**Driverless pallet stacker, 1.6 t**

**Who needs it**
- Mid-sized warehouses and factories that move pallets between production lines and low racks.
- They can't staff every shift, and want no wires or rails in the floor.

**The load**
- 1.6 t, centred 600 mm from the fork face.
- Open-bottom pallets, 1,200 mm deep and 1,000 mm wide. Each has two openings, 230 mm wide and 100 mm high, with centres 490 mm apart.
- Full load set down at 2.8 m, within 10 mm of its place.

**Space**
- Length up to 2,050 mm, width up to 1,150 mm.
- Doors are 2.8 m high.
- Turning radius up to 1.6 m.
- Unladen mass up to 1,350 kg, because goods lifts carry 3 t in all.

**Duty**
- Travel at 3.5 km/h or more; lift the full load at 80 mm/s or more.
- 6 hours between charges, with six full-height lifts an hour.
- Dry indoor concrete, with sills up to 8 mm.

**Safety and site**
- ISO 3691-4 for driverless trucks. It must stop for people, and people must be able to stop it from either side.
- Sites have 24 V DC chargers with DIN 43589 plugs, and ordinary mains sockets.

**Business**
- 300 trucks a year.
- Factory cost up to $16,000 a truck; tooling up to $60,000 in all.
- Processes and suppliers are open.

## Design

**Carrying 1.6 t without a counterweight**

The load is 15.7 kN at 600 mm from the fork face. A counterbalanced truck is the first idea. With forks about 1.12 m long, the length limit leaves 930 mm of body. If the front wheels stand 150 mm behind the fork face, even a truck with all its mass at the nose needs 1,600 × 750 / 780 = 1,540 kg. That breaks the 1,350 kg limit. Legs outside the pallet need no counterweight, but a 1,000 mm pallet, two 100 mm legs and 25 mm of clearance a side make 1,250 mm, which is too wide.

The pallets are open underneath, so I put the legs under the forks. Each fork is an inverted channel that drops over its leg: an 8 mm blade on two 25 mm bars, 190 mm wide and 65 mm high. Lowered, its top is at 90 mm, under the 100 mm opening. The leg inside it is 116 × 50 mm, with 12 mm of air a side and 7 mm above.

With the drive wheel at x = 270 and the leg rollers centred on x = 1,420, the rollers take 15.7 × 1,045 / 1,150 = 14.3 kN of payload. With the truck's own share I allow 17.2 kN, or 8.6 kN a leg. Over the 762 mm to the leg's root this bends it to about 140 MPa. I allow 200 MPa, 0.6 of yield for S355 this thick. The fork's heel carries 7.85 kN × 600 mm = 4.7 kN m, about 105 MPa. Each leg ends in two 85 mm polyurethane rollers on a rocker that tilts 5.1 degrees. Over their 108 mm spacing that follows a step of 9.6 mm.

**Reaching the rack from under a door**

A single-stage mast for 2.8 m would stand above the 2.8 m doors. Two stages of 2,040 mm rail give 1,605 mm of stroke, and chains double it: the forks run from 90 to 3,300 mm. Three stages would add rails and rollers for height nobody asked for.

Each BL622 leaf chain carries half of payload and carriage, about 8.7 kN, against a breaking load of 49 kN. The carriage rollers stand 337 mm apart and the load hangs 679 mm ahead of the chains, so payload alone puts 15.7 × 679 / 337 / 2 = 15.8 kN on each roller; with the carriage it is about 17 kN. That calls for proper 119.4 mm mast bearings in rolled channel.

I lift with two rams outside the rails, which leaves the middle free for chains and the travelling lead. Each pushes 18.5 kN on a 40 mm bore: 147 bar, with relief at 180. A 7 l/min pump raises the forks at 92 mm/s. The rods are slender, so a strap and saddle hold each barrel's top with 0.5 mm of play. From there to the mast head is 1,826 mm at full stroke. Taken as hinged at both ends, that length of 32 mm rod would buckle at about 32 kN, 1.7 times the load, and handbooks ask for at least 2.5. So the rods are 36 mm thick, which gives 32 × (36 / 32)⁴ = 51 kN, 2.8 times the load. This leaves the stop tube a wall of 1.55 mm, whose ends bear about 136 MPa at relief pressure.

If a fork catches under a beam, each ram pushes 22.6 kN before the relief valve opens, and 51 kN is only 2.3 times that. But the rod's lower end is no hinge: it is held in the barrel, which runs on for 1,729 mm from the strap to its foot. I take both as one column, hinged at foot and mast head and propped at the strap, with I = 181,000 mm⁴ for the barrel and 82,400 mm⁴ for the rod. It buckles when L / I × (1 / β² − cot β / β), with β = L √(P / EI), adds up to nought over the two lengths. That is at about 75 kN, 3.3 times the push. The strap's holes are slots, because the laden mast leans toward the forks and a rigid strap would fight it.

Closed seat valves hold the load, and each cylinder has a hose-burst valve.

**Turning the wheel, not the motor**

One steered drive wheel between two sprung casters needs one traction drive, and at 90 degrees it turns the truck about the midpoint between the leg rollers. A motor that steers with its wheel would twist its power cables, so mine stands still on the steering axis and drives through a 17:67 spur stage and a 6:42 bevel pair, 27.6:1. The price is that steering at standstill rolls the wheel slightly, about 6.5 mm over 90 degrees, which the controller cancels by turning the rotor through the same angle as the wheel.

At 2,550 rpm the 230 mm wheel runs at 4.0 km/h. With 2% rolling resistance and 2.8 t in all, it needs 550 N, or 63 N m; the drive gives 145 N m. Tapered bearings carry the wheel shaft and bevel pinion, and a crossed-roller ring carries the unit. For steering, suppose the wheel bore 10 kN at a friction of 0.7: scrubbing its 75 mm width takes 0.7 × 10,000 × 0.075 / 4 = 131 N m. The 400 W gearmotor and a 22:100 gear pair give 180 N m.

**Seeing, stopping and wiring**

The navigation lidar stands on a pole above the lowered mast, where loads and people hide least of its view. A draw-wire encoder reads the carriage itself, so chain stretch doesn't enter the fork height. A safety scanner looks ahead through a slot in the skirt, with pressure-sensitive edges on either side of the scanner, round the corners and along the body's flanks. Stop buttons sit on both sides and on the deck. A sprung flap on the fork face tells a sensor that the pallet is home.

Inverters, contactor, controllers and tilt sensor share one aluminium panel behind the hood. Hoses pass the bulkhead at a tee. One 12-core lead follows the carriage over its own pulley, with a sprung end to keep it taut.

**Three hundred a year on a small tooling budget**

The cost aim decides the processes. Frame, masts and carriage are laser-cut, sawn and welded steel, with no dies. The gear cases are sand-cast ductile iron, with 1.2 degrees of draft and machined faces. An injection tool for a hood over a metre high would swallow the tooling money, so the hood is vacuum-formed from ABS on one tool, then routed. It therefore has a 4 mm wall, generous radii, and flanks that open toward the back. Its 13 mm holes float round 8 mm sleeves, because ABS grows more than steel. Motors, bevel set, power pack, battery and nearly all the electronics are bought; only the board that fuses and switches the small consumers is our own.

The drive unit is built on its plate at the bench and fitted whole. The outer mast is bolted at its feet and waist, where four 16 mm dowels, reamed in place, take the shear. Cylinders, inner mast and carriage follow. With 800 kg just off the floor, the fitter tightens the ram straps; this must be repeated whenever mast rollers are changed. For service the hood comes off with four screws, and holes in the panel reach the mast's waist bolts.

**Against the brief**

- Payload: to be tested. The fork, leg and chain sums hold for a still load; the welds' fatigue under six lifts an hour has yet to be worked out. I estimate 185 MPa in the corners where the carriage's crossbar passes over the legs, so a proof-load test with strain gauges must confirm it. The chain pulleys' bearings have a static safety of only about 1.3, so the same test must measure their shock loads, and larger bearings must go in if that margin doesn't cover them.
- Height: met, 3.3 m. I rate the full load only to 3 m.
- Pallet openings: met, forks 190 mm wide and 90 mm high.
- Length and width: met, 1,832 and 1,010 mm.
- Doors: met, 2,531 mm over the lidar.
- Turning radius: met, about 1.43 m.
- Mass: to be tested. I expect 1.1 to 1.2 t.
- Travel speed: met nose first with low forks. Missed with raised forks or forks first, when the truck is held to 0.3 m/s, or 1.1 km/h. The scanners named below could lift this forks first; with raised forks it guards against tipping, so will 1.1 km/h do for the buyer?
- Lifting speed: met, 92 mm/s.
- Sills: missed from a standstill with full load. The rockers follow 9.6 mm, but pushing both leading rollers up a square 8 mm edge takes about 2 × 4.3 × 24.8 / 34.5 = 6.2 kN, and the drive's 350 N m peak gives 3.0 kN. Such sills need ramps. Will the buyer lay them? A larger roller won't fit in the 90 mm fork.
- Six hours: to be tested. The 24 V, 173 Ah battery allows 690 W on average. Six lifts an hour, each 35 s at 160 A, take about 225 W and the electronics 215 W, which leaves 250 W for travel and steering. Fully laden travel takes 550 N × 1.11 m/s = 610 W at the wheel, so that is under 25 minutes of it an hour, and the sites' routes must be reckoned against this. The on-board charger gives 30 A, so a full charge takes about six hours; the DC socket and docking contacts are faster.
- Placing within 10 mm: to be tested.
- Stopping by people: met, with a button on each side and one on the deck.
- Stopping for people: to be tested nose first, with scanner and edges. Missed forks first: the two fork-tip sensors see only a spot each, so people must be kept out of that way. Safety scanners must cover that side too; where they can see past a pallet has to be worked out, and they add cost.
- ISO 3691-4: to be assessed. Side stability is the weak spot: I estimate tipping at 6 degrees with full load at 3 m, so floors must be level. A tilt sensor keeps loads from being raised on a slope; a tilt-platform test on the sprung casters must set its limit.
- Chargers: met, with a DIN 43589 socket and a mains inlet.
- Cost and tooling: not costed, so neither $16,000 a truck nor $60,000 of tooling is shown; both need suppliers' prices before release. Welded plate, sand castings, the formed hood and bought drives serve both.

The model below has no scanners for the fork side yet. They hold up its release, and so do the welds' fatigue, the tilt sensor's limit, the suppliers' prices and the two questions to the buyer.

design.py (build123d, millimetres) builds the pieces and their assembly, and ends with product, the parts list, where each made piece names the folder of its shop programs. Part 1 of 6:

FILE: design.py
"""Driverless fork-over pallet stacker, 1.6 t. x runs from the nose to the fork tips."""
import functools
from math import acos, asin, atan2, cos, degrees, hypot, pi, radians, sin, tan

from build123d import *


SIDES = (-1, 1)
CLEAR = {3: 3.4, 4: 4.5, 5: 5.5, 6: 6.6, 8: 9, 10: 11, 12: 13.5, 16: 17.5}  # ISO 273 medium
BEARING_GRIP = 0.02  # N7 seats for outer rings
STOP_PIN, PIN_GROOVE = 12, (4.3, 2.5)  # the groove takes the dog point of an ISO 4028 M6 screw
BUTTON_HOLE, BUTTON_KEY, BUTTON_SEAT, BUTTON_WALL = 22.5, (3.2, 13), 44, 5  # IEC 60947-5-1: keyed hole in a wall of 1 to 6

# Rated case: 15.7 kN at 600 mm from the fork face. Each chain pulls 8.7 kN, each cylinder pushes 18.5 kN at 147 bar, and each mast roller bears 17 kN, at 630 MPa on its track.
# The pump's 7 l/min lift the forks at 92 mm/s, and the flow valve lowers them at 106 with any load. The traction gears give 27.6:1 and 4 km/h, the steering gears 227:1.

# Hood
BODY_HALF, SEAM_X, BACK_X, SIDE_TOP = 460, 238, 468, 1285
HOOD_Z, HOOD_WALL, NOSE_X, NOSE_R, NOSE_ARC, HOOD_LEAN = 195, 4, 40, 1300, 14, 1.8
HOOD_ROWS = [(150, 410, 152, 80), (1400, 404, 194, 36)]  # height, y of the crease, x of the shoulder, their radius
ROOF_Z, ROOF_RISE, ROOF_KNEE, ROOF_R = 1350, 6, 340, 30
SHIELD, SHIELD_H, SHIELD_BEVEL = [(200, 505, 45), (292, 1420, 20)], 16, 52
SPINE, SPINE_H, SPINE_BEVEL = [(78, 535, 26), (122, 1060, 12)], 20, 18
BADGE, BADGE_H, BADGE_BEVEL = [(86, 1008, 8), (204, 1100, 8), (215, 1141, 10), (104, 1141, 8), (72, 1104, 34)], 27, 20
TRIM = [(270, 197, 2), (205, 273, 14)]
TRIM_SLIT = [(2, 205, 0), (180, 205, 3), (196, 221, 1), (186, 221, 1), (177, 212, 3), (2, 212, 0)]  # a bridge stays at its middle
VENT_AT, VENT_TURN, VENT_Z, VENT_PITCH, VENTS = (153, 425), 50, 588, 32.5, 7
SCOOP_Z, SCOOP_RAMP = (552, 822), 60
GRIP_X, GRIP_Y, GRIP_SLOPE = (240, 300), 402, 22  # the finger recesses run out toward the nose
HOOD_SCREWS = [(222, 228), (222, 882)]
HOOD_HOLE, HOOD_SLEEVE, SLEEVE_FLANGE = 13, (8, 4.6), (22, 1)  # the hood floats 2.5 each way under the sleeves' flanges, for heat and the frame's scatter
CONSOLE_X, CONSOLE_HALF = (140, 320), 300
HOOD_DRAFT = 1.2  # the flanks and the roof open toward the back
BROW_X, BROW = 74, [(40, -47), (40, 200), (-200, 200), (-200, -7), (-7.6, -7)]  # height off the front, height over the roof
CREASE_R, RIDGE_R = 20, 14
NOSE_AXIS = Pos(NOSE_X, 0, HOOD_Z) * Rot(0, HOOD_LEAN, 0) * Pos(NOSE_R, 0, 0)
PLAQUE_T, BOND, BADGE_BOND = 2, 0.1, 0.15
TRIM_STRIP = [(190, 249, 6), (233, 200, 2), (248, 200, 2), (195, 258, 12)]

# Chassis
PLATE, BELLY_Z, STEP_Z, SIDE_END = 10, 85, 908, 600
INSIDE, WALL_X = BODY_HALF - PLATE, BACK_X - PLATE
STOP_AT, AMBER_AT, INLET_AT, INLET_SIZE = (295, 1235), (415, 1233), (388, 1169), (92, 42)
CONTACTS_AT, CONTACT_SCREWS, MAINS_AT, MAINS_SIZE, MAINS_SCREWS = (340, 860), (110, 70), (-424, 1010), (27, 31), 36
SKIRT_TOP, SCAN_SLOT, SCAN_HALF, SILL_Z = 193, (140, 170), 340, 96
SKIRT_T, SKIRT_CORNER = 8, (409, 155, 74)
BEAM_X, BEAM_HALF, CLEARANCE, SOLE_T = (508, 658), 400, 25, 15
WEB_Y, WEB_X, WEB_FOOT, SHELF_Z, SHELF_T = (195, 220), 100, 30, 172, 15
DECK_BOLTS = [(x, y) for x in (125, 425) for y in (-207.5, 207.5)]
STEP_SCREWS, TAB_Y = (485, 580), 455.4
BUMPER_SIZE, BUMPER_Z, BUMPER_END, BUMPER_START, BUMPER_LEAD = (45, 35), 108, 628, 7.5, 9  # start and lead in degrees round the nose
BUMPER_SCREWS, BUMPER_TURNS, BUMPER_HOLE = (290, 560), (6.7, 12.5), 10
EDGE_RAIL_START, EDGE_RAIL_T, EDGE_RAIL = 6, 2.5, [(0, 12.5), (8, 12.5), (8, 13.3), (10, 12.5)]
GUARD_SCREW_Y, GUARD_SCREW_Z, GUARD_X, GUARD_T, GUARD_POST = 62, 113, 35, 4, (16, 16)  # the safety edges stand 24 ahead of the guard's screw heads
SCANNER_X, SCANNER_SCREWS, SCANNER_SOCKET = 70, [(60, -20), (60, 20)], (-2, 20)
BAFFLE_X, BAFFLE_T, BAFFLE_Y, BAFFLE_FOOT = 96, 3, (34, 350), 134
CASTER_AT, CASTER_TRAIL, CASTER_D, CASTER_HOLES = (238, 340), 38, 125, (80, 105)

# Legs and load rollers
FORK_Y, LEG_W, LEG_Z, LEG_END, CHEEK_T = 245, 100, (CLEARANCE, 75), 1305, 12  # legs
LEG_SHANK_W, LEG_ROOT_W, LEG_BEVEL, CHEEK_LAP, CHEEK_Z = 116, 148, 8, 240, (-24, 18)  # a lowered fork clears the shank by 12 a side and 7 above, the cheeks by 8 a side
BOGIE_X, BOGIE_Z, ROLLER_SPAN, ROLLER_D, ROLLER_W, ROLLER_CORE, PIN_D = 1420, 49, 108, 85, 70, 65, 20
ROCKER_Y, BOGIE_STOP, BOGIE_SWING = ROLLER_W / 2 + 2, (-28, 0), 5.1

# Drive unit, about the steering axis
DRIVE_X, WHEEL_D, WHEEL_W, RIM_D, WHEEL_SCREWS = 270, 230, 75, 196, (80, 5, 36)
AXLE_Z = WHEEL_D / 2
SPUR_M, SPUR_TEETH, STEER_M, STEER_TEETH, BACKLASH = 2, (17, 67), 2.5, (22, 100), 0.1
SHAFT_Y, STEER_Y = SPUR_M * sum(SPUR_TEETH) / 2, -STEER_M * sum(STEER_TEETH) / 2
CASE_Y, CASE_D, CHAMBER_D, CHAMBER_Y, COVER_Y, COVER_SCREWS = (42, 122), 182, 154, 73, (114, 160), (168, 6)
BEVEL_TEETH, BEVEL_FACE, BEVEL_ADDENDA, BEVEL_THICK = (6, 42), (50, 75), (1.35, 0.3), 2.23  # face as radii of the crown; addenda and the pinion's tooth in modules
BEVEL_RATIO, BEVEL_M = BEVEL_TEETH[1] / BEVEL_TEETH[0], 2 * BEVEL_FACE[1] / BEVEL_TEETH[1]
WHEEL_BEARING, WHEEL_CUP, WHEEL_BEARING_Y, WHEEL_SHOULDER = (35, 62, 18), 14, (51, 124), 54  # ISO 355 32007 X, back to back
WHEEL_JOURNAL = WHEEL_BEARING[0] + 0.02  # m6, as the cones turn under the load; a transition fit in the crown wheel's H7 bore
PINION_BEARING, PINION_CUP, PINION_BEARING_Z, PINION_SHOULDER = (20, 42, 15), 12, (196, 226), 39  # ISO 355 32004 X, back to back
WHEEL_CUP_Y = (WHEEL_BEARING_Y[0] + WHEEL_BEARING[2] - WHEEL_CUP, WHEEL_BEARING_Y[1])
PINION_CUP_Z, PINION_ROOM_Z = (PINION_BEARING_Z[0] + PINION_BEARING[2] - PINION_CUP, PINION_BEARING_Z[1]), AXLE_Z + BEVEL_FACE[0] - 5
SPUR_CASE_Z, SPUR_FLOOR_Z, SPUR_Z, SPUR_W, LID_Z, RING_Z, SLEW_Z, DRIVE_PLATE_Z, MOTOR_Z = 238, 252, 256, 18, 286, 298, 322, 341, 361
CASE_SCREWS, CASE_DOWELS = [(x, y) for x in (-48, 48) for y in (60, 106)], [(-58, 83), (58, 83)]
LID_SCREWS, LID_DOWELS = [(s * x, y) for s in SIDES for x, y in ((52, 144), (68, 0), (34, -58))], [(-68, 26), (68, 26)]
SLEW, SLEW_INNER, SLEW_OUTER = (80, 165, 22), (97, 8, 22.5), (148, 8, 22.5)
MOTOR_PILOT, MOTOR_SCREWS, MOTOR_H, BRAKE_H, BRAKE_SCREWS, ENCODER_SCREWS = 125, (180, 4, 45), 200, 50, (112, 3, 0), (70, 2, 90)
STEER_PILOT, STEER_SCREWS, STEER_PINION_Z, STEER_RANGE, STOP_CIRCLE, STOP_ANGLE = 70, (100, 4, 45), 302, 90, 210, 101
CROWN_Y, WHEEL_KEY, CUP_SHIM, OIL_PLUG_AT, FILLER_AT, SPUR_ROOMS = (75, 118), (10, 8, 40), 0.5, (0, 62), (0, 145), [(120, 0), (144, SHAFT_Y)]
CROWN_SHIM, CROWN_SPACER, CONE_SPACER_D = 1, (41, 5), 25  # the spacers keep to the cones' abutment diameters, clear of their cages
MOTOR_STUDS, MOTOR_STUD_Z, STEER_H = (32, 0, -32), 165, 245
CAST_DRAFT, CAST_STOCK, SEAL_LAND = 1.2, 3, 42
BRAKE_TOP, BRAKE_HUB_Z = MOTOR_Z + MOTOR_H + BRAKE_H, (MOTOR_H + 1, MOTOR_H + 21)
KEYWAY = {16: (5, 10.3), 20: (6, 12.8)}  # DIN 6885, by shaft: width, depth from the axis

# Mast; the forks stand RAISED over their lowest place
RAISED, STROKE = 10, 1605
RAIL_DEPTH, RAIL_FLANGE, RAIL_WALL, RAIL_LENGTH = 150, 48, 15, 2040
OUTER_X, OUTER_Y, INNER_X, INNER_Y = 508, 335, 520, 283
FOOT_Z, FOOT_T = BELLY_Z + SOLE_T, 15
OUTER_Z, INNER_Z = FOOT_Z + FOOT_T, 125
FOOT_BOLTS = [(488, 280), (500, 375), (636, 375)]
WAIST_Z, WAIST_BOLTS = 1066, (-315, -265, 265, 315)
WAIST_DOWEL, WAIST_DOWELS = 16, [(y, WAIST_Z) for y in (-230, -195, 195, 230)]  # they take the joint's 29 kN of shear a side, the bolts only its pull
MAST_ROLLER, MAST_ROLLER_Z, CARRIAGE_ROLLER_Z = (55, 119.4, 31), (183, 515), (188, 525)
STUB_JOURNAL, STUB_BORE, STUB_BEVEL, SIDE_ROLLER, SIDE_ROLLER_Z = (3, 29), 42, 5, (12, 30, 22), 21.8  # along the stub
GUIDE_X, GUIDE_SIZE, GUIDE_PLAY, GUIDE_BOLTS = (466, 533), (40, 10), 0.3, (476, 498)
GUIDE_Y = INNER_Y - RAIL_FLANGE - GUIDE_PLAY - GUIDE_SIZE[0] / 2
TIE_X, TIE_Z, SHELF_BACK, ANCHOR_PLATE_T = 410, (1804, 1896), 518, 25
HEAD_X, HEAD_HALF, HEAD_Z, HEAD_PLATE_Z, HEAD_PLATE_T = (420, 594), 412, (2045, 2122), (2070, 2105), 15
RAM_X, RAM_Y, BORE, BARREL_D, ROD_D, RAM_HEAD_D = 580, 372, 40, 50, 36, 60
HEAD_NOTCH_X, HEAD_NOTCH_R, WELD_LAND = OUTER_X - 12, 10, 6  # the laden head leans 6 toward the outer rails as it passes their tops
HEAD_WEB = [(594, 196, 4), (514, 196, 6), (HEAD_NOTCH_X - WELD_LAND, 275, 10), (HEAD_NOTCH_X - WELD_LAND, 380, 4), (470, 380, 4), (470, 166, 10), (564, 166, 10)]
BARREL_Z, PORT_Z, RAM_HEAD_Z, GLAND_THREAD = (180, 1985), 148, (1913, 2025), 45
STOP_TUBE, GUIDE_BAND, BLEED_Z, RAM_VENT_Z = (36.3, 39.4, 150), (37, 4, 13.7), 168, BARREL_Z[1] + 7  # band: groove diameter, from, to
CYLINDER_TIE_Z = 1045
SEAL_LEAD, BARREL_MOUTH, ROD_TIP, RAM_THROAT = 30, 45, 32, 41.5  # lead-in cones for seal and wiper: their angle and end diameters
PISTON_Z, PISTON_H, ROD_SOCKET = BARREL_Z[0] + 10 + RAISED / 2, 50, 15
STRAP_Z, STRAP_T, STRAP_PLAY, STRAP_BOLTS = (1801, 1887), 3, 0.5, [(528, 1820), (528, 1868)]
STRAP_SET, STRAP_EDGE = 4, 15  # the strap's travel toward the forks in the slots under its washers, and their distance from its edge
CHAIN_Y, PULLEY_AT, CHAIN_R, HANGER_T, HANGER_GAP = 125, (567, 1982), 69, 15, 36
PULLEY_BEARING, PULLEY_CLIP, PULLEY_FLANGE = (30, 62, 16), (28.6, 38, 2), 12
TREAD_CORNER_R = 1  # at the foot of the chain pulley's flanges, against cracks in the quench
HANGER_SPAN, CLIP_ALLOWANCE, PIN_TAIL = HANGER_GAP + 2 * HANGER_T, 2.5, 5.5  # the allowance is for the welded hangers' scatter; the set screw takes the pin's end float
ANCHOR_Z, ANCHOR_SHANK, ANCHOR_HEAD, ANCHOR_EYE = (1740, 135), 120, 35, 146
ANCHOR_W, ANCHOR_SLOT, ANCHOR_PIN_Z = 22, (6.8, 20), 10
LINK_PITCH, LINK_H, LINK_W, LINK_PIN, TONGUE_T = 19.05, 18, 13, 7.94, 6.4  # ISO 4347 leaf chain BL622
LEAD_Y, LEAD_PULLEY_AT, LEAD_R = 62, (564, 1948), 62
CHAIN_D, LEAD_D, STUB_SPIGOT, PORT_FACE, BOX_H, MAST_BOX_X, CARRIAGE_BOX_X = LINK_H, 7, 40, 26, 30, LEAD_PULLEY_AT[0] - LEAD_R, 668
TAKE_UP, TAKE_UP_LUG, TAKE_UP_POST, MAST_SOCKET_X = (-10, 16), 16, 70, -28  # the travelling lead's sprung end
MAST_BOX_Z = TIE_Z[0] + ANCHOR_PLATE_T - TAKE_UP[0]
RISER_AT, RISER_HOLE_AT, CLIP_EYE = (472, 290), (295, 1310), (24, 11)  # the way of the mast's harness
DRAW_WIRE_AT, DRAW_BOX_AT, DRAW_BOX_Y, DRAW_PAD_X, VANE_Z = (650, -353), (662, 337), -342, 696, 523
VANE_T, CAM_AT, CAM_W, CAM_TOP = 5, (628.5, -354), 20, 730
SWITCH_AT, CLIP_BOLTS, DECK_CLIP = (615, 700), [(325, 1430), (325, 1745), (-325, 1745), (-325, 1368)], (372, 215)

# Carriage and forks
FACE_X, TIP_X, FORK_W, FORK_H, BLADE_T, BAR_T = 715, 1838, 190, 65, 8, 25
FORK_TOP = 90 + RAISED
TAPER_X, TAPER, NOSE_T, NOSE_LENGTH, TIP_SCREWS, FORK_WINDOW = 1620, 13, 8, 180, (128, 163), (164, 100)
CROSSBAR_HALF, CROSSBAR_TOP, CROSSBAR_T, BACK_HALF, BACK_TOP, BACK_T = 450, 185, 40, 322, 900, 20
CHEEK_Y, ANCHOR_BAR_Z = (211, 231), 190
LEG_NOTCH_R = 15  # the forks' moment passes round these corners of the crossbar
OVERRUN, CARRIAGE_STOP, CARRIAGE_STOP_X = 10, (40, 70, 25), 576  # the stop meets the mast's head this far past the stroke
CARRIAGE_STOP_AT = (CARRIAGE_STOP_X, HEAD_PLATE_Z[0] - (STROKE - RAISED / 2 + OVERRUN) - CARRIAGE_STOP[1] / 2)
FLAP_BAR, FLAP_T, FLAP_HALF, FLAP_PLAY, FLAP_FOOT, FLAP_STOP = 20, 3, 250, 2, FORK_TOP + 8, (185, 585)
FLAP_PIVOT, FLAP_BOSS, FLAP_SHOULDER, FLAP_WASHER = (FACE_X - FLAP_BAR / 2, BACK_TOP + 14), (14, 16), 25, (10.5, 20, 2)
FLAP_SPRING_AT, SPRING_POCKET = (130, FLAP_STOP[1]), (22, 15)
PALLET_SWITCH_AT, PALLET_SWITCH_D, PALLET_SWITCH_PITCH, PALLET_SWITCH_L = (-60, 255), 30, 1.5, 50
TIP_SENSOR_X, TIP_SENSOR_Z, HOLDER_X, HOLDER_T, TOE_T = (1720, 1780), FORK_TOP - BLADE_T - 12, (1733, 1748, 1790), 20, 25
BAR_X, ARM_T, ARM_X, ARM_Y, ARM_FOOT, ARM_HEAD = FACE_X - CROSSBAR_T, 15, 637, 365, 830, (692, 1029)
STOP_EDGE = (FLAP_BOSS[1] + FLAP_SHOULDER - FLAP_WASHER[2] - FLAP_BAR / 2, FLAP_PIVOT[1] - FLAP_STOP[1] + FLAP_WASHER[1] / 2)  # the stop washer's lower edge, behind and below the pivot
FLAP_SWING = round(degrees(atan2(*STOP_EDGE) - asin((BACK_T - FLAP_BAR / 2) / hypot(*STOP_EDGE))), 3)
BAR_L, BAR_H, BAR_Z = TAPER_X - FACE_X, FORK_H - BLADE_T, FORK_TOP - (FORK_H + BLADE_T) / 2
BAR_FACE, BAR_CHAMFER, CONDUIT_GAP, CONDUIT_D, CONDUIT_X = FORK_W / 2 - BAR_T, 4, 4, 8, (FACE_X + 20, TAPER_X - 30)  # the conduit clears the bar's 5 mm fillet
CONDUIT_Y, CONDUIT_Z = FORK_Y - BAR_FACE + CONDUIT_GAP + CONDUIT_D / 2, FORK_TOP - BLADE_T - CONDUIT_D / 2

# Lamp bracket, beacon cage and lidar pole
DECK_Z, DECK_T, VALANCE_X, BRACKET_HALF = TIE_Z[1], 6, 305, 240
BRACKET_BOLTS = [(y, 1862) for y in (-200, -50, 20, 200)]
LAMP_Z, SIDE_LAMP_X, LAMP_REACH, LAMP_DIP, LAMP_SIZE = 1822, 308, 57, 52, (156, 62)
CAGE_X, CAGE_SIZE, CAGE_H, CAGE_BOLTS, BEACON_X, BEACON_SCREWS = 300, (140, 124), 131, (106, 90), 314, (56, 2, 90)
CAGE_WALLS, CAGE_T, CAGE_LEG, CAGE_LINTEL, CAGE_ARCH, CAGE_GUSSET = (136, 120), 4, 16, 12, 16, (46, 70)
POLE_X, POLE_W, POLE_TOP, POLE_HOLE_Z = 262, 50, 2369, 2318
LEVEL_W, LEVEL_T, LEVEL_GAP, LEVEL_SCREWS, LIDAR_SCREWS = 136, 5, 24, 116, 70
ANTENNA_AT, ANTENNA_SCREWS, DECK_HOLE_AT, LAMP_STUDS = (405, 328), (24, 39), (380, 135), 60
CAGE_Z = DECK_Z + DECK_T
CAGE_TOP = CAGE_Z + DECK_T + CAGE_H
LIDAR_Z = POLE_TOP + 2 * LEVEL_T + LEVEL_GAP

# Console
CONSOLE_T, CONSOLE_ARM_Y, CONSOLE_SCREWS = 6, (135, 145), [(x, y) for x in (160, 300) for y in (-140, 140)]
POD_X, POD_SIZE, POD_TILT, POD_SCREWS, SCREEN_SIZE = 210, (84, 196), 28, [(18, -86), (18, 86), (32, 0)], (98, 206, 10)
SCREEN_SCREWS, SCREEN_PORT, DEVICE_DEPTH = [(10, -68), (10, 68)], (-4, -35), 45
KEY_AT, RESET_AT, DECK_STOP_AT = (205, -178), (215, -220), (245, -262)

# Under the hood
PANEL_X, PANEL_T, PANEL_Y, PANEL_Z = 440, 8, (-345, 400), (785, 1265)
PANEL_SCREWS = [(y, z) for y in (-170, 105, 385) for z in (800, 1250)]
LOOM_X, LOOM_Z, LOOM_Y, LOOM_T = 310, 1035, (-300, 355), 3
ARM_TIE_X, POST_AT, POST_T, POST_PATH = 350, (125, -125), 4, [(0, 440), (0, 0, 8), (62, 0)]
RAIL_AT, RAIL_SCREWS = (-5, 1170), (-90, 90)
BOARD_AT, BOARD_SIZE, BOARD_HOLES, STANDOFF = (210, 1160), (160, 100), (148, 88), 10
BATTERY_AT, BATTERY_SIZE, BATTERY_SCREWS = (329, 340), (258, 204, 550), 90
PACK_AT, PACK_Y, PACK_HOLES = (335, 457), -250, 82
PUMP_TIES, TANK_SCREWS = [(-42, -68), (42, -68)], [(x, y) for x in (-56, 56) for y in (-124, -12)]
TANK_X, TANK_FILLER = (-155, 120), (-122, -36)  # the filler stands ahead of the valves, open from above
TEE_AT, SWITCH_HOLE_AT, EARTH_AT = (-60, 420), (-422, 337), (-420, 880)
# Bought units: middle (y, z), size (w, h, depth), face they stand on
UNITS = {"Traction and pump inverter": ((-30, 895), (240, 150, 70), PANEL_X), "Steering inverter": ((-262, 895), (130, 150, 55), PANEL_X),
         "Main contactor": ((160, 895), (64, 80, 70), PANEL_X), "Main fuse": ((245, 895), (40, 120, 30), PANEL_X),
         "Converter": ((335, 895), (76, 130, 45), PANEL_X), "Navigation controller": ((-222, 1160), (220, 120, 58), PANEL_X),
         "Horn": ((345, 1160), (60, 60, 40), PANEL_X), "Tilt sensor": ((-88, 1050), (40, 36, 25), PANEL_X), "Charger": ((0, 590), (220, 200, 70), WALL_X)}
# Their sockets and studs: unit, y and z from its middle, kind
PORTS = {"inv": ("Traction and pump inverter", 40, 50, "Mini-Fit 2x9"), "aux": ("Traction and pump inverter", -95, 10, "XT60"),
         **{name: ("Traction and pump inverter", 96 - 32 * k, -55, "ring M8") for k, name in enumerate(("B+", "B-", "U", "V", "W", "P+", "P-"))},
         "steer": ("Steering inverter", 0, 50, "Micro-Fit 2x8"), "steer_in": ("Steering inverter", 35, 10, "XT60"), "steer_out": ("Steering inverter", 35, -50, "MR60"),
         "k_in": ("Main contactor", 16, 20, "ring M8"), "k_out": ("Main contactor", -16, -20, "ring M8"), "coil": ("Main contactor", -18, 26, "Mini-Fit 2x3"),
         "f_in": ("Main fuse", 0, -40, "ring M8"), "f_out": ("Main fuse", 0, 40, "ring M8"),
         "dc_in": ("Converter", 16, 45, "Mini-Fit 2x1"), "dc_out": ("Converter", -16, 45, "Mini-Fit 2x2"),
         "nav_io": ("Navigation controller", 80, -35, "Micro-Fit 2x6"), "nav_screen": ("Navigation controller", -20, 35, "Micro-Fit 2x3"),
         "nav_lan": ("Navigation controller", 80, 5, "RJ45"), "horn": ("Horn", 0, -18, "Micro-Fit 2x1"),
         "mains": ("Charger", -85, 70, "Mini-Fit 2x2"), "charge": ("Charger", 85, 70, "XT90"), "inhibit": ("Charger", -55, 85, "Micro-Fit 2x1")}
RAIL_UNITS = {"Safety controller": (-43, 88, {"plc": (20, -38, "Micro-Fit 2x10"), "plc_axes": (-22, -38, "Micro-Fit 2x6"), "plc_relays": (22, 0, "Mini-Fit 2x4"), "plc_scan": (-10, 0, "Micro-Fit 2x5"),
                                              "plc_stops": (-24, 38, "Micro-Fit 2x9"), "plc_forks": (22, 38, "Micro-Fit 2x7"), "plc_tilt": (-37, 0, "Micro-Fit 2x2")}),
              "Radio router": (35, 64, {"radio": (-18, -38, "Micro-Fit 2x1"), "lan_nav": (-16, 15, "RJ45"), "lan_lidar": (16, -10, "RJ45"), "sma1": (18, 18, "SMA"), "sma2": (18, 40, "SMA")})}
BATTERY_PORTS = {"dock+": (-11, 10, "ring M8"), "dock-": (33, 10, "ring M8"), "bat_charge": (-108, -70, "XT90"), "bms": (-80, 30, "Mini-Fit 2x3")}
BATTERY_PLUGS, BATTERY_EYES = {"bat": (-10, 495, "SB175"), "bat_dc": (95, 530, "SB50")}, [(-100, 85), (100, -85)]  # plugs in its inner side: x from its middle, height
PORT_H, RAIL_UNIT_DEPTH, BOARD_T, PUMP_STUDS, CONTACT_STUDS = 10, 70, 1.6, (-20, 20), (-22, 22)
SOCKET = {"Mini-Fit": 4.2, "Micro-Fit": 3, "XT60": (17, 9), "XT90": (22, 11), "MR60": (21, 9), "RJ45": (15, 14), "SB175": (55, 26), "SB50": (36.5, 17)}  # pitch, or mouth

# Fasteners
PITCH = {3: 0.5, 4: 0.7, 5: 0.8, 6: 1, 8: 1.25, 10: 1.5, 12: 1.75, 16: 2}
TAP_DRILL = {3: 2.5, 4: 3.3, 5: 4.2, 6: 5, 8: 6.8, 10: 8.5, 12: 10.2, 16: 14}
CAP_HEAD = {3: 5.5, 4: 7, 5: 8.5, 6: 10, 8: 13, 10: 16, 12: 18}
BUTTON_HEAD = {4: 7.6, 5: 9.5, 6: 10.5, 8: 14}
FLATS = {6: 10, 8: 13, 10: 16, 12: 18, 16: 24}
BOLT_HEAD = {6: 4, 8: 5.3, 10: 6.4, 12: 7.5, 16: 10}


# ---------------------------------------------------------------- sketch planes and sketches

def level(z):
    """Sketch in x, y; extrudes upward."""
    return Plane.XY.offset(z)


def across(x):
    """Sketch in y, z; extrudes toward the forks."""
    return Plane.YZ.offset(x)


def along(y):
    """Sketch in x, z; extrudes toward -y."""
    return Plane.XZ.offset(-y)


def path_edges(corners, closed):
    """Lines through corners (u, v) or (u, v, radius), with a tangent arc at each radius."""
    points, turns = [Vector(*c[:2]) for c in corners], []
    for k, (corner, p) in enumerate(zip(corners, points)):
        if len(corner) < 3 or not corner[2]:
            turns.append((p,))
            continue
        a, b = (points[k - 1] - p).normalized(), (points[(k + 1) % len(points)] - p).normalized()
        half, r = acos(a.dot(b)) / 2, corner[2]
        turns.append((p + a * (r / tan(half)), p + (a + b).normalized() * (r / sin(half) - r), p + b * (r / tan(half))))
    edges = []
    for k, turn in enumerate(turns):
        if len(turn) == 3:
            edges.append(Edge.make_three_point_arc(*turn))
        onward = turns[(k + 1) % len(turns)][0]
        if (closed or k < len(turns) - 1) and (onward - turn[-1]).length > 1e-6:
            edges.append(Edge.make_line(turn[-1], onward))
    return edges


def outline(*corners):
    face = Face(Wire(path_edges(corners, True)))
    return Sketch([face if face.normal_at().Z > 0 else -face])


def mirrored(half):
    """The corners of an outline that is symmetric about u = 0, from those of its right half."""
    return [*half, *[(-c[0], *c[1:]) for c in half[::-1] if c[0]]]


def flanked(half):
    """The same about v = 0."""
    return [*half, *[(c[0], -c[1], *c[2:]) for c in half[::-1] if c[1]]]


def shifted(corners, by, closed=False):
    """The parallel path, by to the left."""
    points, out = [Vector(*c[:2]) for c in corners], []
    for k, (corner, p) in enumerate(zip(corners, points)):
        a, b = (p - points[k - 1]).normalized(), (points[(k + 1) % len(points)] - p).normalized()
        if not closed:
            a, b = (b if k == 0 else a), (a if k == len(points) - 1 else b)
        q = p + Vector(-a.Y - b.Y, a.X + b.X) * (by / (1 + a.dot(b)))
        r = corner[2] if len(corner) > 2 else 0
        out.append((q.X, q.Y, r and max(r - by * (1 if a.cross(b).Z > 0 else -1), 0.5)))
    return out


def strip(path, thickness):
    """Section of a bent sheet: one face follows the path, the metal lies to its left."""
    return outline(*path, *shifted(path, thickness)[::-1])


def rect(u0, u1, v0, v1, r=0):
    return outline((u0, v0, r), (u1, v0, r), (u1, v1, r), (u0, v1, r))


def pad(w, h, r=0, at=(0, 0)):
    return rect(at[0] - w / 2, at[0] + w / 2, at[1] - h / 2, at[1] + h / 2, r)


def circles(d, spots=((0, 0),)):
    return Sketch([Face(Wire.make_circle(d / 2, Plane((*spot, 0)))) for spot in spots])


def hexagon(flats, at=(0, 0)):
    return outline(*ring(flats / cos(pi / 6), 6, at=at))


def ring(d, count, start=0, at=(0, 0)):
    return [(at[0] + d / 2 * cos(radians(start + 360 * k / count)), at[1] + d / 2 * sin(radians(start + 360 * k / count))) for k in range(count)]


def grid(w, h, at=(0, 0)):
    """The corners of a rectangle; its two ends if w or h is 0."""
    return sorted({(at[0] + i * w / 2, at[1] + j * h / 2) for i in SIDES for j in SIDES})


def section(*corners):
    """Half section of a round piece about z, from corners (diameter, z) or (diameter, z, chamfer)."""
    points, out = [Vector(c[0] / 2, c[1]) for c in corners], []
    for k, (corner, p) in enumerate(zip(corners, points)):
        near = (points[k - 1], points[(k + 1) % len(points)])
        out += [p + (q - p).normalized() * corner[2] for q in near] if len(corner) > 2 else [p]
    return Plane.XZ * outline(*[(p.X, p.Y) for p in out])


def sleeve(bore, d, z0, z1, edge=0):
    corners = [(bore, z0), (d, z0), (d, z1), (bore, z1)]
    return section(*[(*c, edge) if edge and c[0] else c for c in corners])


def holes(d, spots=((0, 0),), plane=Plane.XY, reach=3000):
    """Through holes, square to the plane."""
    extrude(plane * circles(d, spots), reach, both=True, mode=Mode.SUBTRACT)


def window(sketch, reach=3000):
    extrude(sketch, reach, both=True, mode=Mode.SUBTRACT)


def blind_threads(size, depth, spots, plane, fine=0):
    """Tapped holes that go in against the plane's normal, with the tap drill's hole and point below them."""
    core, bottom = size - fine if fine else TAP_DRILL[size], depth + 3 * (fine or PITCH[size])
    for spot in spots:
        mouth = plane.location * Pos(*spot)
        cut = section((0, 0), (size, 0), (size, -depth), (core, -depth), (core, -bottom), (0, -bottom - 0.3 * core))
        revolve(mouth * cut, Axis.Z.located(mouth), mode=Mode.SUBTRACT)


def facing(at, way, x=None):
    """A plane at a point, with its normal along way."""
    return Plane(at, x_dir=x or ((0, 1, 0) if abs(way[0]) == 1 else (1, 0, 0) if not way[0] else None), z_dir=way)


# ---------------------------------------------------------------- hood

def nose_path(z, crease_y, shoulder_x, r, back, flare=0):
    """The hood's plan at a height, from the far side round the nose to the near side."""
    apex = NOSE_X + (z - HOOD_Z) * tan(radians(HOOD_LEAN)) - NOSE_R * (1 / cos(radians(NOSE_ARC)) - 1)
    return flanked([(back, BODY_HALF + (back - SEAM_X) * flare), (shoulder_x, BODY_HALF + (shoulder_x - SEAM_X) * flare, r), (apex + crease_y * tan(radians(NOSE_ARC)), crease_y, r), (apex, 0, NOSE_R)])


def on_nose(u, z, height):
    """The point that stands height off the hood's front, u round it from the middle."""
    centre = NOSE_X + NOSE_R + (z - HOOD_Z) * tan(radians(HOOD_LEAN))
    return Vector(centre - (NOSE_R + height) * cos(u / NOSE_R), (NOSE_R + height) * sin(u / NOSE_R), z)


def nose_layer(inner, outer):
    """Section of the layer between two heights off the hood's front, square to its lean."""
    return Plane(NOSE_AXIS).offset(-120) * ((circles(2 * (NOSE_R + outer)) - circles(2 * (NOSE_R + inner))) & rect(-2 * NOSE_R, 0, -398, 398))


def emboss(half, height, foot, bevel, inset, rim=0, root=1):
    """A raised panel on the front, whose bevelled edge runs from height down to foot."""
    slope = bevel / (height - foot)
    shrink = inset * tan(atan2(1, slope) / 2) - rim
    wires = []
    for h, flat in ((height + 1, 0), (height + 1, None), (foot - root, None), (foot - root, 200)):
        edges = []
        for edge in path_edges(shifted(mirrored(half), shrink - (height - h) * slope, True), True):
            points = [on_nose(p.X, p.Y, h - inset) for p in edge.positions([k / 6 for k in range(7)])]
            edges.append(Edge.make_spline([p if flat is None else Vector(flat, p.Y, p.Z) for p in points], parameters=list(range(7))))
        wires.append(Wire(edges))
    with BuildPart() as panel:
        add(Solid.make_loft(wires, ruled=True))
        extrude(nose_layer(-40, height - inset), 1500, mode=Mode.INTERSECT)
        fillet(panel.faces().filter_by(GeomType.CYLINDER).sort_by(SortBy.AREA)[0].edges(), CREASE_R * (1 if rim else 2) - inset)
    return panel.part


def vent_plane(side):
    """On the floor of the scoop in the hood's corner, looking out."""
    out = Vector(-cos(radians(VENT_TURN)), side * sin(radians(VENT_TURN)), 0)
    return Plane((VENT_AT[0], side * VENT_AT[1], 0), x_dir=Vector(0, 0, 1).cross(out), z_dir=out)


def roof_plane(drop=0):
    """The sloping front part of the roof; sketch x and y are nearly the product's."""
    slope = Plane((ROOF_KNEE, 0, ROOF_Z)).rotated((0, -ROOF_RISE, 0))
    return Plane(slope.location * Pos(-ROOF_KNEE, 0, -drop))


def creases(part, way, low, high, angle=22):
    """The sharp ridges (way 1) or valleys (way -1) on the nose, between two heights."""
    beside, found = {}, []
    for face in part.faces():
        for edge in face.edges():
            beside.setdefault(edge, []).append(face)
    for edge, faces in beside.items():
        middle = edge @ 0.5
        if len(faces) == 2 and middle.X < SEAM_X and low < middle.Z < high:
            a, b = (face.normal_at(middle) for face in faces)
            if a.get_angle(b) > angle and way * a.cross(b).dot(edge % 0.5) > 0:
                found.append(edge)
    return found


@functools.cache
def hood_body(inset, back=BACK_X + 40):
    """The solid under the hood's outer face (inset 0) or inner face."""
    flare = tan(radians(HOOD_DRAFT))
    roof = [(600, 153), (600, ROOF_Z + (600 - ROOF_KNEE) * flare), (ROOF_KNEE, ROOF_Z, 200), (0, ROOF_Z - ROOF_KNEE * tan(radians(ROOF_RISE))), (0, 186)]
    brow, brow_axis = [(NOSE_R + height, z) for height, z in BROW], roof_plane().location * Pos(BROW_X + NOSE_R, 0, 0)
    scoop = [(-20, SCOOP_Z[1] + 2 * SCOOP_RAMP), (0, SCOOP_Z[1], 30), (0, SCOOP_Z[0], 12), (-20, SCOOP_Z[0] - SCOOP_RAMP)]
    with BuildPart() as shield:
        add(emboss(SHIELD, SHIELD_H, 0, SHIELD_BEVEL, inset, root=14))
        revolve(brow_axis * (Plane.XZ * outline(*shifted(brow, -inset, True))), Axis.Z.located(brow_axis), mode=Mode.SUBTRACT)
    with BuildPart() as body:
        loft([level(row[0]) * outline(*shifted(nose_path(*row, back, flare), inset)) for row in HOOD_ROWS], ruled=True)
        extrude(Plane.XZ * outline(*shifted(roof, inset, True)), 500, both=True, mode=Mode.INTERSECT)
        fillet([e for e in body.edges() if e.bounding_box().min.Z > SIDE_TOP and e.center().X < back - 1 and not (e.geom_type == GeomType.LINE and abs(e.center().Y) < 1)], ROOF_R - inset)
        add(shield.part)
        fillet(creases(body.part, 1, SIDE_TOP - 10, ROOF_Z), RIDGE_R - inset)
        fillet(creases(body.part, -1, HOOD_Z + 100, SIDE_TOP, 10), CREASE_R + inset)
        add(emboss(SPINE, SPINE_H, SHIELD_H, SPINE_BEVEL, inset))
        add(emboss(BADGE, BADGE_H, SHIELD_H, BADGE_BEVEL, inset, rim=5))
        for side in SIDES:
            floor = vent_plane(side)
            cut = Plane(floor.origin, x_dir=-floor.z_dir, z_dir=floor.x_dir)
            window(cut * outline(*shifted(scoop, inset)), 90)
        fillet(creases(body.part, 1, HOOD_Z + 100, SIDE_TOP - 50), RIDGE_R - inset)  # the scoops' rims
        fillet(creases(body.part, -1, HOOD_Z + 100, SIDE_TOP - 50), CREASE_R + inset)  # the foot of the badge
        grips = Plane(roof_plane().from_local_coords((GRIP_X[0], 0, 0))).rotated((0, -HOOD_DRAFT, 0)).offset(-inset)
        grow = inset * tan(radians(GRIP_SLOPE / 2))
        for side in SIDES:
            extrude(grips * rect(-30, GRIP_X[1] - GRIP_X[0] + grow, side * (GRIP_Y - grow), side * 500, 20 + grow), 14, taper=GRIP_SLOPE - 90, mode=Mode.SUBTRACT)
    return body.part


def vent_slots(side):
    """As seen from the flank."""
    slot = [(-20, -15.5, 3), (17, -4, 6), (20, 15.5, 3), (-15.5, 4, 6)]
    return [outline(*[(VENT_Z + k * VENT_PITCH + z, side * (VENT_AT[0] + x - SEAM_X), r) for x, z, r in slot]) for k in range(VENTS)]


def flank_plane(side):
    """At the seam, looking out."""
    return Plane((SEAM_X, side * BODY_HALF, 0), x_dir=(0, 0, 1), z_dir=(0, side, 0))


def flank_opening(side):
    return rect(HOOD_Z - 40, SIDE_TOP + 1, -side, side * (BACK_X + 40 - SEAM_X), 21)


def flank_screws(side):
    return [(z, side * (x - SEAM_X)) for x, z in HOOD_SCREWS]


def console_opening():
    return rect(*CONSOLE_X, -CONSOLE_HALF, CONSOLE_HALF, 25)


def make_hood():
    openings = [level(ROOF_Z + 10) * console_opening()]
    for side in SIDES:
        openings += [flank_plane(side).offset(10) * sketch for sketch in (flank_opening(side), circles(HOOD_HOLE, flank_screws(side)), *vent_slots(side))]
    cuts = [solid for sketch in openings for solid in extrude(sketch, -75).solids()]
    with BuildPart() as hood:
        add(hood_body(0))
        extrude(level(HOOD_Z) * rect(0, BACK_X, -500, 500), 1300, mode=Mode.INTERSECT)
        add(hood_body(HOOD_WALL), mode=Mode.SUBTRACT)
        add(cuts, mode=Mode.SUBTRACT)
    return hood.part


def hood_sleeve():
    (d, long), (flange, thick) = HOOD_SLEEVE, SLEEVE_FLANGE
    with BuildPart() as limiter:
        revolve(section((6.2, 0), (d, 0), (d, long), (flange, long), (flange, long + thick, 0.6), (6.2, long + thick)))
    return limiter.part


def nose_plaque(half, height, slit=None):
    """A sheet bent to the hood's front, about the nose's own axis."""
    with BuildPart() as plaque:
        extrude(level(-50) * ((circles(2 * (NOSE_R + height + PLAQUE_T)) - circles(2 * (NOSE_R + height))) & rect(-2 * NOSE_R, 0, -398, 398)), 1200)
        extrude(Plane.YZ * outline(*mirrored([(y, z - HOOD_Z, r) for y, z, r in half])), -2 * NOSE_R, mode=Mode.INTERSECT)
        for side in SIDES if slit else ():
            window(Plane.YZ * outline(*[(side * y, z - HOOD_Z, r) for y, z, r in slit]))
    return plaque.part


def make_badge():
    return nose_plaque(BADGE, BADGE_H + BADGE_BOND)


def make_lower_trim():
    return nose_plaque(TRIM, BOND, TRIM_SLIT)


def make_trim_strip():
    return nose_plaque(TRIM_STRIP, PLAQUE_T + 2 * BOND)


# ---------------------------------------------------------------- standard parts

def cap_screw(size, length):
    with BuildPart() as screw:
        revolve(section((0, -length), (size, -length, 0.1 * size), (size, 0), (CAP_HEAD[size], 0), (CAP_HEAD[size], size, 0.09 * size), (0, size)))
        extrude(level(size) * hexagon(0.8 * size), -0.55 * size, mode=Mode.SUBTRACT)
    return screw.part


def button_screw(size, length):
    head, high = BUTTON_HEAD[size], 0.55 * size
    with BuildPart() as screw:
        revolve(section((0, -length), (size, -length, 0.5), (size, 0), (head, 0), (head, 0.2 * high), (0.8 * head, 0.6 * high), (0.45 * head, high), (0, high)))
        extrude(level(high) * hexagon(0.6 * size), -0.6 * high, mode=Mode.SUBTRACT)
    return screw.part


def tapping_screw(size, length):
    with BuildPart() as screw:
        revolve(section((0, -length), (size, 3 - length), (size, 0), (1.9 * size, 0), (1.9 * size, 0.7 * size, 1), (0, 0.7 * size)))
    return screw.part


def hex_bolt(size, length):
    with BuildPart() as bolt:
        revolve(section((0, -length), (size, -length, 0.6), (size, 0), (0, 0)))
        extrude(hexagon(FLATS[size]), BOLT_HEAD[size])
    return bolt.part


def set_screw(size, length):
    with BuildPart() as screw:
        revolve(section((0, -length), (size, -length, 0.6), (size, 0), (0, 0)))
        extrude(hexagon(size / 2), -0.6 * size, mode=Mode.SUBTRACT)
    return screw.part


def dog_screw(length):
    """ISO 4028 M6; the origin is at its point."""
    with BuildPart() as screw:
        revolve(section((0, 0), (4, 0), (4, 3), (6, 3.8), (6, length), (0, length)))
        extrude(level(length) * hexagon(3), -3.5, mode=Mode.SUBTRACT)
    return screw.part


def shoulder_screw(length, d=12):
    """ISO 7379; its thread is 2 under the shoulder."""
    reach, head, high = {8: (11, 13, 5.5), 10: (13, 16, 7), 12: (16, 18, 9)}[d]
    with BuildPart() as screw:
        revolve(section((0, -reach), (d - 2, -reach, 0.8), (d - 2, 0), (d - 0.03, 0), (d - 0.03, length), (head, length), (head, length + high, 0.8), (0, length + high)))
        extrude(level(length + high) * hexagon(d / 2), -0.55 * high, mode=Mode.SUBTRACT)
    return screw.part


def coil_spring(wire, mean, turns, length, top=None):
    """As fitted, with ground ends; top is its upper seat, if that leans."""
    with BuildPart() as spring:
        coil = Edge.make_helix(length / turns, length, mean / 2)
        sweep(Plane(coil @ 0, z_dir=coil % 0) * circles(wire), coil, is_frenet=True)
        split(bisect_by=Plane.XY, keep=Keep.TOP)
        split(bisect_by=top or level(length), keep=Keep.BOTTOM)
    return spring.part


def hex_nut(size, high):
    with BuildPart() as nut:
        extrude(hexagon(FLATS[size]), high)
        holes(size)
    return nut.part


def plain_ring(bore, d, high, edge=0):
    """A washer, bush, seal, dowel or spacer that stands on z = 0."""
    with BuildPart() as piece:
        revolve(sleeve(bore, d, 0, high, edge))
    return piece.part


def grooved_pin(length):
    """ISO 8740; its three ridges are drawn as an even oversize."""
    return plain_ring(0, STOP_PIN + 0.08, length, 0.8)

def pull_dowel(d, length):
    """ISO 8735, with a thread for the puller."""
    with BuildPart() as pin:
        revolve(sleeve(0, d + 0.02, 0, length, 0.8))
        blind_threads(d // 2, 10, [(0, 0)], level(length))
    return pin.part


def inner_ring(bore, d, width, edge=0):
    """A bearing is drawn as two plain rings; the outer one takes in the balls or rollers."""
    return plain_ring(bore, bore + 8.6, width, edge)


def outer_ring(bore, d, width):
    with BuildPart() as piece:
        revolve(section((bore + 8.7, 0.5), (d - 9, 0.5), (d - 9, 0), (d, 0, 0.5), (d, width, 0.5), (d - 9, width), (d - 9, width - 0.5), (bore + 8.7, width - 0.5)))
    return piece.part


def circlip(groove, d, thickness):
    """A crescent ring, pushed into its groove from the side."""
    with BuildPart() as clip:
        revolve(sleeve(groove, d, 0, thickness))
        window(rect(-d, 0, 0.2 - groove / 2, groove / 2 - 0.2))
    return clip.part


def o_ring(bore, cord):
    with BuildPart() as seal:
        Torus((bore + cord) / 2, cord / 2)
    return seal.part


def grommet(hole, wall):
    with BuildPart() as piece:
        revolve(section((hole - 4, -2), (hole + 2, -2), (hole + 2, 0), (hole, 0), (hole, wall), (hole + 6, wall), (hole + 6, wall + 2), (hole - 4, wall + 2)))
    return piece.part


# ---------------------------------------------------------------- chassis

def button_holes(spots):
    wide, reach = BUTTON_KEY
    holes(BUTTON_HOLE, spots)
    for x, y in spots:
        window(rect(x, x + reach, y - wide / 2, y + wide / 2))


def side_plate(side):
    """Counterbored from inside, to the wall that a button can clamp."""
    with BuildPart() as plate:
        extrude(outline((SEAM_X, BELLY_Z), (SIDE_END, BELLY_Z), (SIDE_END, STEP_Z, 3), (BACK_X, STEP_Z, 3), (BACK_X, SIDE_TOP, 3), (SEAM_X, SIDE_TOP, 20)), PLATE)
        button_holes([STOP_AT, AMBER_AT])
        extrude(level(BUTTON_WALL if side > 0 else PLATE - BUTTON_WALL) * circles(BUTTON_SEAT, [STOP_AT, AMBER_AT]), side * PLATE, mode=Mode.SUBTRACT)
        holes(6, [(x, BUMPER_Z) for x in BUMPER_SCREWS])
        blind_threads(5, 12, [(x, 0) for x in STEP_SCREWS], facing((0, STEP_Z, PLATE / 2), (0, 1, 0)))
    return plate.part


def make_near_side_plate():
    with BuildPart() as plate:
        add(side_plate(-1))
        window(pad(*INLET_SIZE, 9, INLET_AT))
        holes(5, grid(0, 62, INLET_AT))
    return plate.part


def make_far_side_plate():
    with BuildPart() as plate:
        add(side_plate(1))
        window(pad(84, 36, 8, CONTACTS_AT))  # for the charging contacts
        holes(6, grid(*CONTACT_SCREWS, CONTACTS_AT))
    return plate.part


def make_bulkhead():
    with BuildPart() as plate:
        extrude(outline(*mirrored([(INSIDE, BELLY_Z), (INSIDE, ROOF_Z - 3, 22)])), PLATE)
        holes(CLEAR[12], [(y, WAIST_Z) for y in WAIST_BOLTS])
        holes(WAIST_DOWEL, WAIST_DOWELS)
        holes(20, [TEE_AT, SWITCH_HOLE_AT])
        holes(8, PANEL_SCREWS + battery_lugs())
        holes(5, [*unit_screws("Charger"), EARTH_AT])
        holes(46, [RISER_HOLE_AT])
        window(pad(MAINS_SIZE[0] + 1, MAINS_SIZE[1] + 1, 3, MAINS_AT))
        holes(3, grid(MAINS_SCREWS, 0, MAINS_AT))
    return plate.part


def battery_lugs():
    return grid(BATTERY_SCREWS, 0, (BATTERY_AT[1], SHELF_Z + SHELF_T + BATTERY_SIZE[2] + 18))


def battery_feet():
    return grid(0, 70, (BATTERY_AT[0] - BATTERY_SIZE[0] / 2 - 16, BATTERY_AT[1]))


def make_base_beam():
    with BuildPart() as beam:
        extrude(pad(BEAM_X[1] - BEAM_X[0], BELLY_Z - CLEARANCE), 2 * BEAM_HALF)
    return beam.part


def make_sole_plate():
    with BuildPart() as plate:
        extrude(outline(*flanked([(BACK_X, INSIDE), (SIDE_END, INSIDE), (SIDE_END, BEAM_HALF, 8), (BEAM_X[1], BEAM_HALF, 8)])), SOLE_T)
        holes(12, flanked(FOOT_BOLTS))
    return plate.part


def skirt_path():
    return nose_path(HOOD_Z, *SKIRT_CORNER, SEAM_X)


def make_skirt():
    with BuildPart() as skirt:
        extrude(level(BELLY_Z) * strip(skirt_path(), SKIRT_T), SKIRT_TOP - BELLY_Z)
        window(Plane.YZ * outline(*mirrored([(40, SILL_Z), (40, SCAN_SLOT[0]), (SCAN_HALF, SCAN_SLOT[0]), (SCAN_HALF, SCAN_SLOT[1]), (40, SCAN_SLOT[1]), (40, 183)])))
        for side in SIDES:  # the slot ends square to the sheet
            end = Plane((NOSE_X + NOSE_R, 0, 0)).rotated((0, 0, -side * NOSE_ARC))
            extrude(end.offset(SCAN_SLOT[0]) * pad(60, 50, at=(-NOSE_R, side * 10)), SCAN_SLOT[1] - SCAN_SLOT[0], mode=Mode.SUBTRACT)
            for d, turn in ((BUMPER_HOLE, BUMPER_LEAD), *[(6, turn) for turn in BUMPER_TURNS]):
                holes(d, plane=nose_seat(side * turn), reach=20)
        holes(GUARD_POST[0] + 0.2, grid(2 * GUARD_SCREW_Y, 0, (0, GUARD_SCREW_Z)), Plane.YZ)
    return skirt.part


def make_drive_web():
    """Its heel reaches under the bulkhead and the sole plate to the base beam."""
    heel = [(400, WEB_FOOT, 20), (BEAM_X[0], WEB_FOOT), (BEAM_X[0], BELLY_Z), (WALL_X, BELLY_Z)]
    with BuildPart() as web:
        extrude(outline((WEB_X, SHELF_Z - 12, 10), (300, SHELF_Z - 12, 30), *heel, (WALL_X, DRIVE_PLATE_Z), (WEB_X, DRIVE_PLATE_Z)), WEB_Y[1] - WEB_Y[0])
        blind_threads(12, 24, {(x, 0) for x, _ in DECK_BOLTS}, facing((0, DRIVE_PLATE_Z, (WEB_Y[1] - WEB_Y[0]) / 2), (0, 1, 0)))
    return web.part


def make_caster_shelf():
    with BuildPart() as shelf:
        extrude(outline((WALL_X, INSIDE), (SEAM_X, INSIDE), *shifted(skirt_path(), SKIRT_T), (WALL_X, -INSIDE)) & rect(0, 600, WEB_Y[1], 600), SHELF_T)
        holes(10, grid(*CASTER_HOLES, CASTER_AT))
        holes(8, battery_feet())
    return shelf.part


def make_hood_tab():
    with BuildPart() as tab:
        extrude(outline((0, -20), (0, 20), (-27, 20, 6), (-27, -20, 6)), 6)
        holes(6, [(HOOD_SCREWS[0][0] - SEAM_X, 0)])
    return tab.part


def make_step_cover():
    with BuildPart() as cover:
        extrude(outline((BACK_X + 4, BODY_HALF, 2), (SIDE_END, BODY_HALF, 2), (SIDE_END, RAM_Y + 34, 3), (RAM_X - 36, RAM_Y + 34, 20), (RAM_X - 36, OUTER_Y + 4, 3), (BACK_X + 4, OUTER_Y + 4, 3)), 3)
        holes(CLEAR[5], [(x, BODY_HALF - PLATE / 2) for x in STEP_SCREWS])
    return cover.part


def make_pack_bracket():
    with BuildPart() as plate:
        extrude(outline((225, SHELF_Z + SHELF_T), (WALL_X, SHELF_Z + SHELF_T), (WALL_X, PACK_AT[1] + 28), (270, PACK_AT[1] + 28, 15)), PLATE)
        holes(CLEAR[10], grid(PACK_HOLES, 0, PACK_AT))
        holes(30, [PACK_AT])
    return plate.part


def make_console_arm():
    deck = roof_plane(1)
    front, back = (deck.from_local_coords((x, 0, 0)) for x in (CONSOLE_X[0] + 6, CONSOLE_X[1] - 6))
    with BuildPart() as arm:
        extrude(Plane.XZ * outline((front.X, front.Z), (back.X, back.Z), (back.X + 12, back.Z - 20, 5), (WALL_X, back.Z - 20), (WALL_X, SIDE_TOP), (330, SIDE_TOP), (front.X, front.Z - 26, 5)), PLATE / 2, both=True)
        blind_threads(5, 12, {(x, 0) for x, _ in CONSOLE_SCREWS}, deck)
        holes(14, [(ARM_TIE_X, SIDE_TOP + 17)], Plane.XZ)  # for a cable tie
    return arm.part


def nose_seat(turn):
    """On the skirt at the safety edge's height, looking out."""
    out = Vector(-cos(radians(turn)), sin(radians(turn)), 0)
    return Plane(Vector(NOSE_X + NOSE_R, 0, BUMPER_Z) + out * NOSE_R, x_dir=(0, 0, 1), z_dir=out)


def bumper_seats(side):
    """Where a safety edge's rail is screwed on: twice to the skirt, twice to the side plate."""
    return [*[nose_seat(side * turn) for turn in BUMPER_TURNS], *[facing((x, side * BODY_HALF, BUMPER_Z), (0, side, 0)) for x in BUMPER_SCREWS]]


def along_skirt(half, back, start):
    """Sweeps a section (depth, height) along the far side, round the corner and on to start degrees from the nose."""
    flank, shoulder, crease = nose_path(HOOD_Z, *SKIRT_CORNER, back)[:3]
    knee, tip = nose_seat((NOSE_ARC + start) / 2).offset(NOSE_R / cos(radians(NOSE_ARC - start) / 2) - NOSE_R).origin, nose_seat(start).origin
    line = Pos(0, 0, BUMPER_Z) * Wire(path_edges([flank, shoulder, crease, (knee.X, knee.Y, NOSE_R), (tip.X, tip.Y)], False))
    sweep(facing((*flank, BUMPER_Z), (1, 0, 0)) * outline(*flanked(half)), line)


def edge_rail():
    """Bent to the truck's outline by the edge's maker."""
    deep, half = EDGE_RAIL[-1]
    with BuildPart() as profile:
        along_skirt([*EDGE_RAIL, (deep, half - 2), (EDGE_RAIL_T, half - 2)], BUMPER_END - 4, EDGE_RAIL_START)
        for seat in bumper_seats(1):
            holes(CLEAR[6], plane=seat, reach=5)
        holes(BUMPER_HOLE, plane=nose_seat(BUMPER_LEAD), reach=5)
    return profile.part


def safety_edge():
    """A rubber profile that snaps over its rail; its chamber and contact strip are not drawn."""
    deep, high = BUMPER_SIZE
    with BuildPart() as edge:
        along_skirt([*EDGE_RAIL[::-1], (0, high / 2), (deep, high / 2, 14)], BUMPER_END, BUMPER_START)
        extrude(nose_seat(BUMPER_LEAD).offset(15) * circles(BUMPER_HOLE - 1), -SKIRT_T - 19)  # its M8 socket reaches through the skirt
    return edge.part


def make_scanner_shelf():
    with BuildPart() as shelf:
        extrude(pad(60, 76, 4, (SCANNER_X, 0)), 4)
        holes(CLEAR[4], SCANNER_SCREWS)
    return shelf.part


def make_guard_post():
    d, length = GUARD_POST
    with BuildPart() as post:
        revolve(sleeve(0, d, -length, 0, 0.5))
        holes(8)
    return post.part


def make_slot_baffle():
    """The back wall of the scanner's slot, behind its field of view."""
    with BuildPart() as baffle:
        extrude(pad(BAFFLE_Y[1] - BAFFLE_Y[0], SHELF_Z - BAFFLE_FOOT), BAFFLE_T)
    return baffle.part


def make_scanner_guard():
    with BuildPart() as guard:
        extrude(rect(-86, 86, 84, 146, 6), GUARD_T)
        window(rect(-26, 26, 102, 140, 3))
        holes(CLEAR[8], grid(2 * GUARD_SCREW_Y, 0, (0, GUARD_SCREW_Z)))
    return guard.part


def obstacle_scanner():
    with BuildPart() as scanner:
        extrude(pad(60, 60, 6), 44)
        extrude(circles(4, [(x - SCANNER_X, y) for x, y in SCANNER_SCREWS]), 8, mode=Mode.SUBTRACT)
        extrude(along(-30) * circles(12, [SCANNER_SOCKET]), 6)
    return scanner.part


def scanner_window():
    with BuildPart() as head:
        revolve(section((0, 44), (56, 44), (48, 80, 2), (0, 80)))
    return head.part


def caster_plate():
    with BuildPart() as plate:
        extrude(level(SHELF_Z) * pad(110, 135, 12), -8)
        revolve(sleeve(30.1, 84, SHELF_Z - 18, SHELF_Z - 8))
        holes(CLEAR[10], grid(*CASTER_HOLES))
    return plate.part


def caster_fork():
    top = SHELF_Z - 18
    with BuildPart() as fork:
        revolve(section((0, top - 10), (84, top - 10), (84, top), (30, top), (30, top + 9), (0, top + 9)))
        for y in (-28, 33):
            extrude(along(y) * outline((-24, top - 4), (40, top - 4), (62, 110), (62, 70, 10), (30, 70, 10)), 5)
        for y in (-33, 38):  # swing arms
            extrude(along(y) * outline((-CASTER_TRAIL - 16, 46, 4), (8, 46, 4), (60, 80, 4), (50, 98, 4), (-CASTER_TRAIL - 16, 78, 4)), 5)
        extrude(Plane.XZ * circles(15, [(-CASTER_TRAIL, CASTER_D / 2), (46, 84)]), 42, both=True)
        extrude(level(88) * circles(30, [(44, 0)]), top - 94)  # spring
    return fork.part
